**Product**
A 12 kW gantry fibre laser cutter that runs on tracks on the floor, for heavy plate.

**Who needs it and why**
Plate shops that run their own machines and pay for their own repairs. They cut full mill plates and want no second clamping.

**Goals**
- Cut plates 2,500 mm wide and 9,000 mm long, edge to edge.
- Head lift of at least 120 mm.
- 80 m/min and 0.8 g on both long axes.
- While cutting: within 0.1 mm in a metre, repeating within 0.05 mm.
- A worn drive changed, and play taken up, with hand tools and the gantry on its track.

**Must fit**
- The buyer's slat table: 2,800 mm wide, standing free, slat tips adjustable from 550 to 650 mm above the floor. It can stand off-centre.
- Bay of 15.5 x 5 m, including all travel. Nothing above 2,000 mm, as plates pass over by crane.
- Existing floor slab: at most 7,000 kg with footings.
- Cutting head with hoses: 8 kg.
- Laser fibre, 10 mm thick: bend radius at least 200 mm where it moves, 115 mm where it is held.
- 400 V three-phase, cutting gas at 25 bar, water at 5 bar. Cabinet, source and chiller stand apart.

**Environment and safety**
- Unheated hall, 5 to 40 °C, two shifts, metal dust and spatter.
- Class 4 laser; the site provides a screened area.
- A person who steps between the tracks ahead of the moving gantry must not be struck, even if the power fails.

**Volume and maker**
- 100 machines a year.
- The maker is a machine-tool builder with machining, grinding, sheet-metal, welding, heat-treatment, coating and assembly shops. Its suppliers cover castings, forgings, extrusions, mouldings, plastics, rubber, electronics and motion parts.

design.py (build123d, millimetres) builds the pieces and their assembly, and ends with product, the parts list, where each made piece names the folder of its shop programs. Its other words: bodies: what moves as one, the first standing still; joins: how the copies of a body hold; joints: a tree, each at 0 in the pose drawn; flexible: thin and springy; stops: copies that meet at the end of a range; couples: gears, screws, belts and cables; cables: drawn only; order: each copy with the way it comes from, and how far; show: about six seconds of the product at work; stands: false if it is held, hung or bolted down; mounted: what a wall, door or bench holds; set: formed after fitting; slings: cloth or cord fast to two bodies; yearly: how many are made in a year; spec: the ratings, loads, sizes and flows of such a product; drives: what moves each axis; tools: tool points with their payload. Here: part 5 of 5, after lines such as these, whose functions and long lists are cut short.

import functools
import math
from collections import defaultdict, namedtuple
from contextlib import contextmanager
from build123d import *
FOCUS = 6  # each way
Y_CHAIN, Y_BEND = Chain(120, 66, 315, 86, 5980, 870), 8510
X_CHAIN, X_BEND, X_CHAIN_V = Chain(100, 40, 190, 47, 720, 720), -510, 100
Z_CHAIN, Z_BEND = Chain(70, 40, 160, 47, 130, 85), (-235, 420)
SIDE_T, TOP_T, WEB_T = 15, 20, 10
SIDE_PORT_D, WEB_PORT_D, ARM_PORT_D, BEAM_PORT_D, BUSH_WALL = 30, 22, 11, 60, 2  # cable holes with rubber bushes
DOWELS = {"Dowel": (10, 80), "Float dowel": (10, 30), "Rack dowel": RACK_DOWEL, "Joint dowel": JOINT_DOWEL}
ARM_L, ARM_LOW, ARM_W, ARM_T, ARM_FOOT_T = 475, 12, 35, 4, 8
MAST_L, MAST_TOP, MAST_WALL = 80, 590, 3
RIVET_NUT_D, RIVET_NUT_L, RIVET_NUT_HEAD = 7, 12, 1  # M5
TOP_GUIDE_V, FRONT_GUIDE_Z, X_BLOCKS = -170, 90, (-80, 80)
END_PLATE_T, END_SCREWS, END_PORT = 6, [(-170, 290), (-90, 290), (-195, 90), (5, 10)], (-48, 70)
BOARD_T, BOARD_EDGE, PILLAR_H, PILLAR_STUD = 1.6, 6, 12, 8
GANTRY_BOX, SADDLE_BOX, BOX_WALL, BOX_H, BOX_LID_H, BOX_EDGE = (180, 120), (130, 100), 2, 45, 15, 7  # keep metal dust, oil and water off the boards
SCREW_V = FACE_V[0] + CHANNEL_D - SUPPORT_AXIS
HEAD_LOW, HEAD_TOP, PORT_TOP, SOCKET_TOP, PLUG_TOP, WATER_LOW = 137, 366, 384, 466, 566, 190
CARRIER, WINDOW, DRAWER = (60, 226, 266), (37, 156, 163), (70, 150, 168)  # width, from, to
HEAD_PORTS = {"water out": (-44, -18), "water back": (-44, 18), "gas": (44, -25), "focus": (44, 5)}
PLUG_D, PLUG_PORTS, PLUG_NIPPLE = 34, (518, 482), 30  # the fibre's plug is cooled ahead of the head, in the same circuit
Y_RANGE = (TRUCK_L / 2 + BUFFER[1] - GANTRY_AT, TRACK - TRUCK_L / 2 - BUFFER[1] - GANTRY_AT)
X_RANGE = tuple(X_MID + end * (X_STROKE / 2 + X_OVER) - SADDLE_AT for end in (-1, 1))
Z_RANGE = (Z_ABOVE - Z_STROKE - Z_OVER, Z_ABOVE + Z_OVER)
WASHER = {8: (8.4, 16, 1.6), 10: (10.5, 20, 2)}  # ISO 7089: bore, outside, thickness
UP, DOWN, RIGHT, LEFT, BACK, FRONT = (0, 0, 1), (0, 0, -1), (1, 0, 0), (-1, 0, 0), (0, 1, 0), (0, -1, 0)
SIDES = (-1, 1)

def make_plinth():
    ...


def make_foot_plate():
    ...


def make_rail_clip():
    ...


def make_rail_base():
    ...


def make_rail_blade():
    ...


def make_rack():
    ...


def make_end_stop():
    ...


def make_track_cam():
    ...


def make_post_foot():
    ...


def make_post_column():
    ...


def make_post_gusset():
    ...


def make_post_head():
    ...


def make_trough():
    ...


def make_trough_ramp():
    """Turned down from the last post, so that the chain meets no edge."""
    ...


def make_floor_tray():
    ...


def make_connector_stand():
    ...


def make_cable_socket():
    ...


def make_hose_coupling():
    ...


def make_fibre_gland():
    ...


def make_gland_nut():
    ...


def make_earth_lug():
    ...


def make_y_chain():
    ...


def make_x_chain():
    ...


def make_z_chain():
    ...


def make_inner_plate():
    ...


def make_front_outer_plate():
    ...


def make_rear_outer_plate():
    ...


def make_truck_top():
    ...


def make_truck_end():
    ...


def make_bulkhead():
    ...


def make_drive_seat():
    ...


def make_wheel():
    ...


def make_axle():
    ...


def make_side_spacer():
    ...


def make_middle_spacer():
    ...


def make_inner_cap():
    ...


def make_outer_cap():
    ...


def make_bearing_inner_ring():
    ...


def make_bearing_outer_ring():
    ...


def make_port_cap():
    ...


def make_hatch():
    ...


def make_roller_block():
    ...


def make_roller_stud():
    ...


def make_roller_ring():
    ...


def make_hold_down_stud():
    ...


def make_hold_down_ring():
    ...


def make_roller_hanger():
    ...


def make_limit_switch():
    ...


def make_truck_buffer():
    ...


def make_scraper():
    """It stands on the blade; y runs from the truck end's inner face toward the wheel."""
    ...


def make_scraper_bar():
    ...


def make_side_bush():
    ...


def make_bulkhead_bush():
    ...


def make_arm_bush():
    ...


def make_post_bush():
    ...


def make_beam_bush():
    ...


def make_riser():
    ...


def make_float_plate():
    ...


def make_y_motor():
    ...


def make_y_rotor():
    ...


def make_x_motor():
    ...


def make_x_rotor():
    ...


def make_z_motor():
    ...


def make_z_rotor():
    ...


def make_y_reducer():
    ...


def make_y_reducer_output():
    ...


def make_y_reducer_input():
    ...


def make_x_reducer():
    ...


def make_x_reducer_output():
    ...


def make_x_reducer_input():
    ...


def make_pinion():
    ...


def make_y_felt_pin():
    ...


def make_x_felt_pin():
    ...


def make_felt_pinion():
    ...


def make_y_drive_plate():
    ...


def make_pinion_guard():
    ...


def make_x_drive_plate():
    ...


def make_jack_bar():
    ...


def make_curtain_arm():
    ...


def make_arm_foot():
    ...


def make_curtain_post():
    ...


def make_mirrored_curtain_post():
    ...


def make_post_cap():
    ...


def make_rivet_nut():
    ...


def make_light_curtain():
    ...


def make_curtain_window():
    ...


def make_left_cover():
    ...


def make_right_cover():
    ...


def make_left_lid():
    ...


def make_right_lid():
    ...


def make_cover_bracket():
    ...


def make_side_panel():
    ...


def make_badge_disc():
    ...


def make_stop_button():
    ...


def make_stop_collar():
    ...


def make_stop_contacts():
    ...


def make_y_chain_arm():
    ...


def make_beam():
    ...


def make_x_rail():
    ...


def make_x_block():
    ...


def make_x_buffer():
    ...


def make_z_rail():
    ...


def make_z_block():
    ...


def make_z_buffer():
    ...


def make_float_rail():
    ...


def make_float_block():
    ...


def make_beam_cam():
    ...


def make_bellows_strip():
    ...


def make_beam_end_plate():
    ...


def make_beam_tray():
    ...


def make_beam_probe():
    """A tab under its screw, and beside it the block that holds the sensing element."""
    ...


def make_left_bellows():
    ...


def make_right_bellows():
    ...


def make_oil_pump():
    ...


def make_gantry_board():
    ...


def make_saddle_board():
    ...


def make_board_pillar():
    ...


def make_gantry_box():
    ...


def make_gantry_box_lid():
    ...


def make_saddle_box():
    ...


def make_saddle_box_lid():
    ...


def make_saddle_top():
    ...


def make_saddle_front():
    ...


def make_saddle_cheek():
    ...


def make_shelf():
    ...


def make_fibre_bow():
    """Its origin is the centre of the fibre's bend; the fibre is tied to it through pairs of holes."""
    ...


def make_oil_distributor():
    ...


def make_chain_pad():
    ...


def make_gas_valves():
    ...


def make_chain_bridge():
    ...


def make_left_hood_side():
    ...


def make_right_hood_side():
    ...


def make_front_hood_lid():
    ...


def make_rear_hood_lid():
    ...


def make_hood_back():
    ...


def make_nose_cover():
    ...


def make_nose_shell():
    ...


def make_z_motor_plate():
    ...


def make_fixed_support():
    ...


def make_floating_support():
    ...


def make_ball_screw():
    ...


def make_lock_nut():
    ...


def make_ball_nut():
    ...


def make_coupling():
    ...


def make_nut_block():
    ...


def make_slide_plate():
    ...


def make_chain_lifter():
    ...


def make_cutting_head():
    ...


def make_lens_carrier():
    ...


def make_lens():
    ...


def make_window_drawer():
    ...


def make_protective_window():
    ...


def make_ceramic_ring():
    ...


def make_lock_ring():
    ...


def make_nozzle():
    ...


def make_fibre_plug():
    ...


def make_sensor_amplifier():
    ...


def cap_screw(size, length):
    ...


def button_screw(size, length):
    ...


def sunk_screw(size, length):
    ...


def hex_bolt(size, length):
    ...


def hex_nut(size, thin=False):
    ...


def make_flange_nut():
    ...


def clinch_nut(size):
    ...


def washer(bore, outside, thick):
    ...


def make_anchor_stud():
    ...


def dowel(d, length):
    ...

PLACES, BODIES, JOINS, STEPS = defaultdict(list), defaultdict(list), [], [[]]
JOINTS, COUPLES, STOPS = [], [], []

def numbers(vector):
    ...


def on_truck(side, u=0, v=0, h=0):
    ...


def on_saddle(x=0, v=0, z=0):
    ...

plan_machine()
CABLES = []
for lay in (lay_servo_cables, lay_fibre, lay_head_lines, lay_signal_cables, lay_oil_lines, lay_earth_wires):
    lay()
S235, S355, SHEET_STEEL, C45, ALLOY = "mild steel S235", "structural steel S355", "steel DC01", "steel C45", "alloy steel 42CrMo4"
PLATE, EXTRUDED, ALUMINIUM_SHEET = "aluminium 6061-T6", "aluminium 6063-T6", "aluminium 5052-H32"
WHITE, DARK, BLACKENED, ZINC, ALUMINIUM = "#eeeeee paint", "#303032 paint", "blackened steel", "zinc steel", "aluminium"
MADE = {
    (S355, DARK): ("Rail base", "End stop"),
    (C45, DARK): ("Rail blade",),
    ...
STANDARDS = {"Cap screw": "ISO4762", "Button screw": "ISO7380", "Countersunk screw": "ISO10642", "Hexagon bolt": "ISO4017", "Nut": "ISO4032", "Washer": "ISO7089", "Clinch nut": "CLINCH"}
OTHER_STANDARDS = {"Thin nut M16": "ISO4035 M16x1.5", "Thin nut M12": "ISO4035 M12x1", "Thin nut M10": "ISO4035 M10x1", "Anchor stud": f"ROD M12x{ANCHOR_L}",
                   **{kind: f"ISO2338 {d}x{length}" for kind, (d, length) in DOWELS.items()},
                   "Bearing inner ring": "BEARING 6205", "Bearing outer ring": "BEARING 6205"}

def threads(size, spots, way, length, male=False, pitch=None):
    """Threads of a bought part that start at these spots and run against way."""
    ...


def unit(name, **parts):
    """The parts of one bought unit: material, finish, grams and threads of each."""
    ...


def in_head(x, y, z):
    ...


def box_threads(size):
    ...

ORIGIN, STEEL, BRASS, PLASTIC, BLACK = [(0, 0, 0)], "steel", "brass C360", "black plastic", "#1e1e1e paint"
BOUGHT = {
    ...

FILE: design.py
    **unit("lid for enclosure IP65 180x120, with gasket and membrane grommets", Gantry_box_lid=("PC", "#c8cacc plastic", 85)),
    **unit("enclosure IP65 130x100x60", Saddle_box=("PC", "#c8cacc plastic", 110, box_threads(SADDLE_BOX))),
    **unit("lid for enclosure IP65 130x100, with gasket and membrane grommets", Saddle_box_lid=("PC", "#c8cacc plastic", 55)),
    **unit("safety light curtain 450, 24 V 5 W, moulded lead with M12 plug", Light_curtain=(EXTRUDED, "#e8b820 paint", 850), Curtain_window=("acrylic", "#c89818 plastic", 30)),
    **unit("emergency stop mushroom head, 22 mm", Stop_button=("PA6", "#d8301c plastic", 25, threads(22, [(0, 0, -2)], UP, 14, True, 1))),
    **unit("emergency stop legend collar", Stop_collar=("PA6", "#e8b820 plastic", 9)),
    **unit("contact block, two break contacts 24 V 3 A", Stop_contacts=("PA6", PLASTIC, 45, threads(22, ORIGIN, UP, 16, False, 1))),
    **unit("keyed panel socket M20", Cable_socket=(BRASS, "nickel", 70, threads(20, ORIGIN, UP, 10, True, 1.5))),
    **unit("bulkhead hose coupling M14", Hose_coupling=(BRASS, "nickel", 40, threads(14, ORIGIN, UP, 10, True, 1.5))),
    **unit("split gland M20 for the fibre", Fibre_gland=("PA6", PLASTIC, 12, threads(20, ORIGIN, UP, 14, True, 1.5))),
    **unit("split lock nut M20x1.5", Gland_nut=("PA6", PLASTIC, 3, threads(20, [(0, 0, 6)], UP, 6, False, 1.5))),
    **{kind: {"bought": f"rubber cable bush {hole}x{length}", "material": "rubber NBR", "finish": "black rubber"} for kind, hole, length in (
        ("Side bush", SIDE_PORT_D, SIDE_T), ("Bulkhead bush", WEB_PORT_D, WEB_T), ("Arm bush", ARM_PORT_D, WEB_T + ARM_FOOT_T), ("Post bush", ARM_PORT_D, MAST_WALL), ("Beam bush", BEAM_PORT_D, END_PLATE_T))},
    **unit("earth lug M6 with captive serrated washer", Earth_lug=("copper", "nickel", 6)),
    **unit("blind rivet nut M5, flat head", Rivet_nut=(S235, ZINC, 2, threads(5, [(0, 0, RIVET_NUT_HEAD)], UP, RIVET_NUT_HEAD + RIVET_NUT_L))),
    **unit("hexagon pillar M3x12", Board_pillar=(BRASS, "nickel", 2, threads(3, ORIGIN, UP, PILLAR_STUD, True) + threads(3, [(0, 0, PILLAR_H)], UP, 7))),
}
FOLDING = {
    **{kind: {"bought": f"enclosed {sort} chain {chain.width}x{chain.height}, bend radius {chain.radius}", "material": "PA6", "finish": PLASTIC, "grams": grams}
       for kind, sort, chain, grams in (("Y chain", "gliding cable", Y_CHAIN, 22300), ("X chain", "cable", X_CHAIN, 3350), ("Z chain", "cable", Z_CHAIN, 1000))},
    **unit("pleated way cover, flame retardant, left", Left_bellows=("fabric", "#161616 plastic", 2400)),
    **unit("pleated way cover, flame retardant, right", Right_bellows=("fabric", "#161616 plastic", 1900)),
}
FASTENERS = {kind: f"{STANDARDS[family]} {size}" for kind in PLACES for family, _, size in [kind.rpartition(" ")] if family in STANDARDS and size[0] == "M"}
ON_TRACK = ("Anchor stud", "Hexagon bolt M10x30", "Button screw M8x55", "Countersunk screw M10x35")


def copies(kind, piece):
    return [place * piece for place in PLACES[kind]]


if __name__ == "__main__":
    assembly = Compound(children=[
        *copies("Left bellows", make_left_bellows()),  # Left bellows
        *copies("Right bellows", make_right_bellows()),  # Right bellows
        *copies("Y chain", make_y_chain()),  # Y chain
        *copies("X chain", make_x_chain()),  # X chain
        *copies("Z chain", make_z_chain()),  # Z chain
        *copies("Plinth", make_plinth()),  # Plinth
        *copies("Anchor stud", make_anchor_stud()),  # Anchor stud
        *copies("Foot plate", make_foot_plate()),  # Foot plate
        *copies("Rail base", make_rail_base()),  # Rail base
        *copies("Rail blade", make_rail_blade()),  # Rail blade
        *copies("Rail clip", make_rail_clip()),  # Rail clip
        *copies("Flange nut", make_flange_nut()),  # Flange nut
        *copies("Rack", make_rack()),  # Rack
        *copies("End stop", make_end_stop()),  # End stop
        *copies("Track cam", make_track_cam()),  # Track cam
        *copies("Post foot", make_post_foot()),  # Post foot
        *copies("Post column", make_post_column()),  # Post column
        *copies("Post gusset", make_post_gusset()),  # Post gusset
        *copies("Post head", make_post_head()),  # Post head
        *copies("Trough", make_trough()),  # Trough
        *copies("Trough ramp", make_trough_ramp()),  # Trough ramp
        *copies("Floor tray", make_floor_tray()),  # Floor tray
        *copies("Connector stand", make_connector_stand()),  # Connector stand
        *copies("Cable socket", make_cable_socket()),  # Cable socket
        *copies("Hose coupling", make_hose_coupling()),  # Hose coupling
        *copies("Fibre gland", make_fibre_gland()),  # Fibre gland
        *copies("Gland nut", make_gland_nut()),  # Gland nut
        *copies("Earth lug", make_earth_lug()),  # Earth lug
        *copies("Truck top", make_truck_top()),  # Truck top
        *copies("Inner plate", make_inner_plate()),  # Inner plate
        *copies("Bulkhead", make_bulkhead()),  # Bulkhead
        *copies("Front outer plate", make_front_outer_plate()),  # Front outer plate
        *copies("Rear outer plate", make_rear_outer_plate()),  # Rear outer plate
        *copies("Drive seat", make_drive_seat()),  # Drive seat
        *copies("Truck end", make_truck_end()),  # Truck end
        *copies("Side bush", make_side_bush()),  # Side bush
        *copies("Bulkhead bush", make_bulkhead_bush()),  # Bulkhead bush
        *copies("Roller block", make_roller_block()),  # Roller block
        *copies("Roller stud", make_roller_stud()),  # Roller stud
        *copies("Roller ring", make_roller_ring()),  # Roller ring
        *copies("Wheel", make_wheel()),  # Wheel
        *copies("Bearing inner ring", make_bearing_inner_ring()),  # Bearing inner ring
        *copies("Bearing outer ring", make_bearing_outer_ring()),  # Bearing outer ring
        *copies("Middle spacer", make_middle_spacer()),  # Middle spacer
        *copies("Side spacer", make_side_spacer()),  # Side spacer
        *copies("Axle", make_axle()),  # Axle
        *copies("Inner cap", make_inner_cap()),  # Inner cap
        *copies("Outer cap", make_outer_cap()),  # Outer cap
        *copies("Truck buffer", make_truck_buffer()),  # Truck buffer
        *copies("Scraper", make_scraper()),  # Scraper
        *copies("Scraper bar", make_scraper_bar()),  # Scraper bar
        *copies("Port cap", make_port_cap()),  # Port cap
        *copies("Hatch", make_hatch()),  # Hatch
        *copies("Roller hanger", make_roller_hanger()),  # Roller hanger
        *copies("Hold down stud", make_hold_down_stud()),  # Hold down stud
        *copies("Hold down ring", make_hold_down_ring()),  # Hold down ring
        *copies("Riser", make_riser()),  # Riser
        *copies("Float rail", make_float_rail()),  # Float rail
        *copies("Float block", make_float_block()),  # Float block
        *copies("Float plate", make_float_plate()),  # Float plate
        *copies("Y drive plate", make_y_drive_plate()),  # Y drive plate
        *copies("Y reducer", make_y_reducer()),  # Y reducer
        *copies("Y reducer output", make_y_reducer_output()),  # Y reducer output
        *copies("Y reducer input", make_y_reducer_input()),  # Y reducer input
        *copies("Pinion", make_pinion()),  # Pinion
        *copies("Felt pinion", make_felt_pinion()),  # Felt pinion
        *copies("Y felt pin", make_y_felt_pin()),  # Y felt pin
        *copies("Y motor", make_y_motor()),  # Y motor
        *copies("Y rotor", make_y_rotor()),  # Y rotor
        *copies("Pinion guard", make_pinion_guard()),  # Pinion guard
        *copies("Jack bar", make_jack_bar()),  # Jack bar
        *copies("Limit switch", make_limit_switch()),  # Limit switch
        *copies("Beam", make_beam()),  # Beam
        *copies("X rail", make_x_rail()),  # X rail
        *copies("X block", make_x_block()),  # X block
        *copies("X buffer", make_x_buffer()),  # X buffer
        *copies("Beam cam", make_beam_cam()),  # Beam cam
        *copies("Bellows strip", make_bellows_strip()),  # Bellows strip
        *copies("Beam tray", make_beam_tray()),  # Beam tray
        *copies("Beam probe", make_beam_probe()),  # Beam probe
        *copies("Dowel", dowel(*DOWELS["Dowel"])),  # Dowel
        *copies("Float dowel", dowel(*DOWELS["Float dowel"])),  # Float dowel
        *copies("Rack dowel", dowel(*DOWELS["Rack dowel"])),  # Rack dowel
        *copies("Joint dowel", dowel(*DOWELS["Joint dowel"])),  # Joint dowel
        *copies("Beam end plate", make_beam_end_plate()),  # Beam end plate
        *copies("Beam bush", make_beam_bush()),  # Beam bush
        *copies("Oil pump", make_oil_pump()),  # Oil pump
        *copies("Board pillar", make_board_pillar()),  # Board pillar
        *copies("Gantry board", make_gantry_board()),  # Gantry board
        *copies("Gantry box", make_gantry_box()),  # Gantry box
        *copies("Gantry box lid", make_gantry_box_lid()),  # Gantry box lid
        *copies("Saddle top", make_saddle_top()),  # Saddle top
        *copies("Saddle cheek", make_saddle_cheek()),  # Saddle cheek
        *copies("X drive plate", make_x_drive_plate()),  # X drive plate
        *copies("X reducer", make_x_reducer()),  # X reducer
        *copies("X reducer output", make_x_reducer_output()),  # X reducer output
        *copies("X reducer input", make_x_reducer_input()),  # X reducer input
        *copies("X felt pin", make_x_felt_pin()),  # X felt pin
        *copies("X motor", make_x_motor()),  # X motor
        *copies("X rotor", make_x_rotor()),  # X rotor
        *copies("Saddle board", make_saddle_board()),  # Saddle board
        *copies("Saddle box", make_saddle_box()),  # Saddle box
        *copies("Saddle box lid", make_saddle_box_lid()),  # Saddle box lid
        *copies("Oil distributor", make_oil_distributor()),  # Oil distributor
        *copies("Saddle front", make_saddle_front()),  # Saddle front
        *copies("Shelf", make_shelf()),  # Shelf
        *copies("Fibre bow", make_fibre_bow()),  # Fibre bow
        *copies("Gas valves", make_gas_valves()),  # Gas valves
        *copies("Chain pad", make_chain_pad()),  # Chain pad
        *copies("Chain bridge", make_chain_bridge()),  # Chain bridge
        *copies("Z rail", make_z_rail()),  # Z rail
        *copies("Z block", make_z_block()),  # Z block
        *copies("Z buffer", make_z_buffer()),  # Z buffer
        *copies("Ball screw", make_ball_screw()),  # Ball screw
        *copies("Ball nut", make_ball_nut()),  # Ball nut
        *copies("Nut block", make_nut_block()),  # Nut block
        *copies("Fixed support", make_fixed_support()),  # Fixed support
        *copies("Lock nut", make_lock_nut()),  # Lock nut
        *copies("Floating support", make_floating_support()),  # Floating support
        *copies("Coupling", make_coupling()),  # Coupling
        *copies("Z motor plate", make_z_motor_plate()),  # Z motor plate
        *copies("Z motor", make_z_motor()),  # Z motor
        *copies("Z rotor", make_z_rotor()),  # Z rotor
        *copies("Slide plate", make_slide_plate()),  # Slide plate
        *copies("Chain lifter", make_chain_lifter()),  # Chain lifter
        *copies("Cutting head", make_cutting_head()),  # Cutting head
        *copies("Window drawer", make_window_drawer()),  # Window drawer
        *copies("Protective window", make_protective_window()),  # Protective window
        *copies("Ceramic ring", make_ceramic_ring()),  # Ceramic ring
        *copies("Lock ring", make_lock_ring()),  # Lock ring
        *copies("Nozzle", make_nozzle()),  # Nozzle
        *copies("Fibre plug", make_fibre_plug()),  # Fibre plug
        *copies("Sensor amplifier", make_sensor_amplifier()),  # Sensor amplifier
        *copies("Lens", make_lens()),  # Lens
        *copies("Lens carrier", make_lens_carrier()),  # Lens carrier
        *copies("Left hood side", make_left_hood_side()),  # Left hood side
        *copies("Right hood side", make_right_hood_side()),  # Right hood side
        *copies("Front hood lid", make_front_hood_lid()),  # Front hood lid
        *copies("Rear hood lid", make_rear_hood_lid()),  # Rear hood lid
        *copies("Hood back", make_hood_back()),  # Hood back
        *copies("Nose cover", make_nose_cover()),  # Nose cover
        *copies("Nose shell", make_nose_shell()),  # Nose shell
        *copies("Cover bracket", make_cover_bracket()),  # Cover bracket
        *copies("Left cover", make_left_cover()),  # Left cover
        *copies("Left lid", make_left_lid()),  # Left lid
        *copies("Side panel", make_side_panel()),  # Side panel
        *copies("Badge disc", make_badge_disc()),  # Badge disc
        *copies("Stop collar", make_stop_collar()),  # Stop collar
        *copies("Stop button", make_stop_button()),  # Stop button
        *copies("Stop contacts", make_stop_contacts()),  # Stop contacts
        *copies("Curtain arm", make_curtain_arm()),  # Curtain arm
        *copies("Arm foot", make_arm_foot()),  # Arm foot
        *copies("Curtain post", make_curtain_post()),  # Curtain post
        *copies("Post cap", make_post_cap()),  # Post cap
        *copies("Arm bush", make_arm_bush()),  # Arm bush
        *copies("Post bush", make_post_bush()),  # Post bush
        *copies("Rivet nut", make_rivet_nut()),  # Rivet nut
        *copies("Light curtain", make_light_curtain()),  # Light curtain
        *copies("Curtain window", make_curtain_window()),  # Curtain window
        *copies("Mirrored curtain post", make_mirrored_curtain_post()),  # Mirrored curtain post
        *copies("Right cover", make_right_cover()),  # Right cover
        *copies("Right lid", make_right_lid()),  # Right lid
        *copies("Y chain arm", make_y_chain_arm()),  # Y chain arm
        *copies("Button screw M3x6", button_screw(3, 6)),  # Button screw M3x6
        *copies("Button screw M4x6", button_screw(4, 6)),  # Button screw M4x6
        *copies("Button screw M5x6", button_screw(5, 6)),  # Button screw M5x6
        *copies("Button screw M5x8", button_screw(5, 8)),  # Button screw M5x8
        *copies("Button screw M5x10", button_screw(5, 10)),  # Button screw M5x10
        *copies("Button screw M5x12", button_screw(5, 12)),  # Button screw M5x12
        *copies("Button screw M5x16", button_screw(5, 16)),  # Button screw M5x16
        *copies("Button screw M6x8", button_screw(6, 8)),  # Button screw M6x8
        *copies("Button screw M6x10", button_screw(6, 10)),  # Button screw M6x10
        *copies("Button screw M6x12", button_screw(6, 12)),  # Button screw M6x12
        *copies("Button screw M6x16", button_screw(6, 16)),  # Button screw M6x16
        *copies("Button screw M8x16", button_screw(8, 16)),  # Button screw M8x16
        *copies("Button screw M8x25", button_screw(8, 25)),  # Button screw M8x25
        *copies("Button screw M8x55", button_screw(8, 55)),  # Button screw M8x55
        *copies("Cap screw M4x25", cap_screw(4, 25)),  # Cap screw M4x25
        *copies("Cap screw M5x12", cap_screw(5, 12)),  # Cap screw M5x12
        *copies("Cap screw M5x16", cap_screw(5, 16)),  # Cap screw M5x16
        *copies("Cap screw M5x20", cap_screw(5, 20)),  # Cap screw M5x20
        *copies("Cap screw M5x25", cap_screw(5, 25)),  # Cap screw M5x25
        *copies("Cap screw M5x30", cap_screw(5, 30)),  # Cap screw M5x30
        *copies("Cap screw M6x16", cap_screw(6, 16)),  # Cap screw M6x16
        *copies("Cap screw M6x20", cap_screw(6, 20)),  # Cap screw M6x20
        *copies("Cap screw M6x25", cap_screw(6, 25)),  # Cap screw M6x25
        *copies("Cap screw M6x30", cap_screw(6, 30)),  # Cap screw M6x30
        *copies("Cap screw M6x40", cap_screw(6, 40)),  # Cap screw M6x40
        *copies("Cap screw M6x45", cap_screw(6, 45)),  # Cap screw M6x45
        *copies("Cap screw M8x20", cap_screw(8, 20)),  # Cap screw M8x20
        *copies("Cap screw M8x25", cap_screw(8, 25)),  # Cap screw M8x25
        *copies("Cap screw M8x30", cap_screw(8, 30)),  # Cap screw M8x30
        *copies("Cap screw M8x40", cap_screw(8, 40)),  # Cap screw M8x40
        *copies("Cap screw M8x60", cap_screw(8, 60)),  # Cap screw M8x60
        *copies("Cap screw M10x40", cap_screw(10, 40)),  # Cap screw M10x40
        *copies("Cap screw M12x35", cap_screw(12, 35)),  # Cap screw M12x35
        *copies("Cap screw M12x45", cap_screw(12, 45)),  # Cap screw M12x45
        *copies("Cap screw M12x80", cap_screw(12, 80)),  # Cap screw M12x80
        *copies("Clinch nut M4", clinch_nut(4)),  # Clinch nut M4
        *copies("Clinch nut M5", clinch_nut(5)),  # Clinch nut M5
        *copies("Countersunk screw M4x10", sunk_screw(4, 10)),  # Countersunk screw M4x10
        *copies("Countersunk screw M5x35", sunk_screw(5, 35)),  # Countersunk screw M5x35
        *copies("Countersunk screw M6x20", sunk_screw(6, 20)),  # Countersunk screw M6x20
        *copies("Countersunk screw M8x20", sunk_screw(8, 20)),  # Countersunk screw M8x20
        *copies("Countersunk screw M10x35", sunk_screw(10, 35)),  # Countersunk screw M10x35
        *copies("Hexagon bolt M8x30", hex_bolt(8, 30)),  # Hexagon bolt M8x30
        *copies("Hexagon bolt M10x30", hex_bolt(10, 30)),  # Hexagon bolt M10x30
        *copies("Nut M5", hex_nut(5)),  # Nut M5
        *copies("Nut M8", hex_nut(8)),  # Nut M8
        *copies("Thin nut M10", hex_nut(10, thin=True)),  # Thin nut M10
        *copies("Thin nut M12", hex_nut(12, thin=True)),  # Thin nut M12
        *copies("Thin nut M16", hex_nut(16, thin=True)),  # Thin nut M16
        *copies("Washer M8", washer(*WASHER[8])),  # Washer M8
        *copies("Washer M10", washer(*WASHER[10])),  # Washer M10
    ])

product = {
    "name": "Ground-rail gantry fibre laser cutter, 12 kW",
    "yearly": 100,
    "pieces": {
        **{kind: {"folder": kind.lower().replace(" ", "_"), "material": material, "finish": finish} for (material, finish), kinds in MADE.items() for kind in kinds},
        **{kind: {"bought": name, **({"finish": BLACKENED} if kind in ON_TRACK else {"finish": ZINC} if kind.startswith(("Button", "Countersunk")) else {})} for kind, name in {**FASTENERS, **OTHER_STANDARDS}.items()},
        **BOUGHT,
        "Rivet nut": {**BOUGHT["Rivet nut"], "set": True},
        "Scraper": {"folder": "scraper", "material": "phosphor bronze", "finish": "bronze", "flexible": True},
        **{kind: {**part, "flexible": True} for kind, part in FOLDING.items()},
    },
    "bodies": dict(BODIES),
    "joins": JOINS,
    "joints": [
        {"name": "Y", "type": "slide", "on": "frame", "moves": "gantry", "at": numbers(on_truck(1)), "axis": list(BACK), "range": list(Y_RANGE)},
        {"name": "X", "type": "slide", "on": "gantry", "moves": "saddle", "at": numbers(on_saddle(0, TOP_GUIDE_V)), "axis": list(RIGHT), "range": list(X_RANGE)},
        {"name": "Z", "type": "slide", "on": "saddle", "moves": "slide", "at": numbers(on_saddle(0, SCREW_V)), "axis": list(UP), "range": list(Z_RANGE)},
        {"name": "focus", "type": "slide", "on": "slide", "moves": "focus", "at": in_head(0, 0, CARRIER[1]), "axis": list(UP), "range": [-FOCUS, FOCUS]},
        *JOINTS,
    ],
    "couples": COUPLES,
    "stops": STOPS + [{"joint": "focus", "at": end * FOCUS, "between": ["Lens carrier-1", "Cutting head-1"]} for end in SIDES],
    "slings": [["Y chain-1", "gantry", "frame"], ["X chain-1", "saddle", "gantry"], ["Z chain-1", "saddle", "slide"],
               ["Left bellows-1", "gantry", "saddle"], ["Right bellows-1", "gantry", "saddle"]],
    # forces: motor torque x 7 x 0.95 / pinion radius, or x 2 pi x 0.9 / lead; the peak is three times that. 0.8 g asks 2900 N of each Y drive and 650 N of X.
    "drives": [
        *[{"joint": "Y", "by": [f"Y motor-{k}", f"Y rotor-{k}"], "rated": 1995, "peak": 5980, "speed": 1333, "brake": True} for k in (1, 2)],
        {"joint": "X", "by": ["X motor-1", "X rotor-1"], "rated": 664, "peak": 1990, "speed": 1333},
        {"joint": "Z", "by": ["Z motor-1", "Z rotor-1"], "rated": 718, "peak": 2150, "speed": 500, "brake": True},
        {"joint": "focus", "by": ["Cutting head-1", "Lens carrier-1"], "rated": 20, "peak": 40, "speed": 100},
    ],
    "tools": [{"on": "Nozzle-1", "at": in_head(0, 0, 0), "payload_kg": 8}],
    # Electrics. The cabinet with the mains breaker, the drives, the safety relay and the 24 V supply, the source and the chiller stand on their own; all lines end at the connector stand.
    # 400 V servo rails from the cabinet's drives, each in one hybrid cable with its encoder: left Y and right Y 6 A, 18 A peak (4 x 2.5 mm2); X 3 A, 9 A peak (4 x 1.5 mm2);
    #   Z 1.3 A, 4 A peak (4 x 0.75 mm2). The 24 V brakes, 0.9 A on each Y and 0.3 A on Z, have a pair in the same cable, from their drive's safe brake output.
    # 24 V 4 A rail by the control cable to the gantry board, fused there: four light curtain bars 0.2 A each, two Y switches, oil pump 1.2 A on a MOSFET, and the saddle cable.
    # 24 V 2 A rail by the saddle cable to the saddle board: two X and two Z switches, three gas valves 0.33 A each on MOSFETs, focus servo 1 A, and 50 mA for the height amplifier on the head.
    # Earth: each servo by its cable's fourth core; stand, gantry, saddle and slide by a wire from stud to stud, which is also the height sensor's return.
    # Beam temperature: a four-wire Pt1000, by the gantry board and the control cable to the controller in the cabinet, which corrects X.
    # Stop circuit: both buttons in series in two channels, and the outputs of both curtain pairs, by the gantry board and the control cable to the safety relay.
    #   The key box for the screen's gates, and a contact on each gate, open the same relay in two channels.
    #   It cuts the emission and the gas at once and starts a powered stop at 0.8 g (SS1, stop category 1); 0.25 s later it cuts the torque, and the Y and Z brakes fall in.
    #   With 30 ms to respond, X and Y run on 155 from full speed; the nose is 570 behind the front curtain.
    #   If the power fails, the drives short their motors' windings, and the Y brakes (3300 N a side, in within 60 ms) stop the 740 kg in 180.
    "cables": CABLES,
    "order": STEPS[0],
    "show": [
        {"move": {"X": -1100, "Y": 300}, "seconds": 1.2},
        {"move": {"Z": -105, "focus": -4}, "seconds": 0.5},
        {"move": {"X": 600}, "seconds": 1.4, "steady": True},
        {"move": {"Y": 1400}, "seconds": 1, "steady": True},
        {"move": {"X": -1100, "Y": 300}, "seconds": 1.5, "steady": True},
        {"move": {"Z": 0, "focus": 0}, "seconds": 0.4},
        {"move": {"X": 0, "Y": 0}, "seconds": 1},
    ],
    "stands": False,
    "mounted": [f"{kind}-{k + 1}" for kind in ("Plinth", "Post foot", "Floor tray", "Connector stand") for k in range(len(PLACES[kind]))],
    # the flows are those inside the head: the hoses that feed them are among the cables
    "spec": {"grams": 6000000, "volts": 400, "flows": [
        {"of": "nitrogen", "bar": 25, "in": in_head(*HEAD_PORTS["gas"], PORT_TOP - 4), "out": in_head(0, 0, 10), "bore": 1.8},
        {"of": "water", "bar": 5, "in": in_head(*HEAD_PORTS["water out"], PORT_TOP - 4), "out": in_head(*HEAD_PORTS["water back"], PORT_TOP - 4), "bore": 4},
        {"of": "water", "bar": 5, "in": in_head(3 - PLUG_NIPPLE, 0, PLUG_PORTS[0]), "out": in_head(3 - PLUG_NIPPLE, 0, PLUG_PORTS[1]), "bore": 4},
    ]},
}
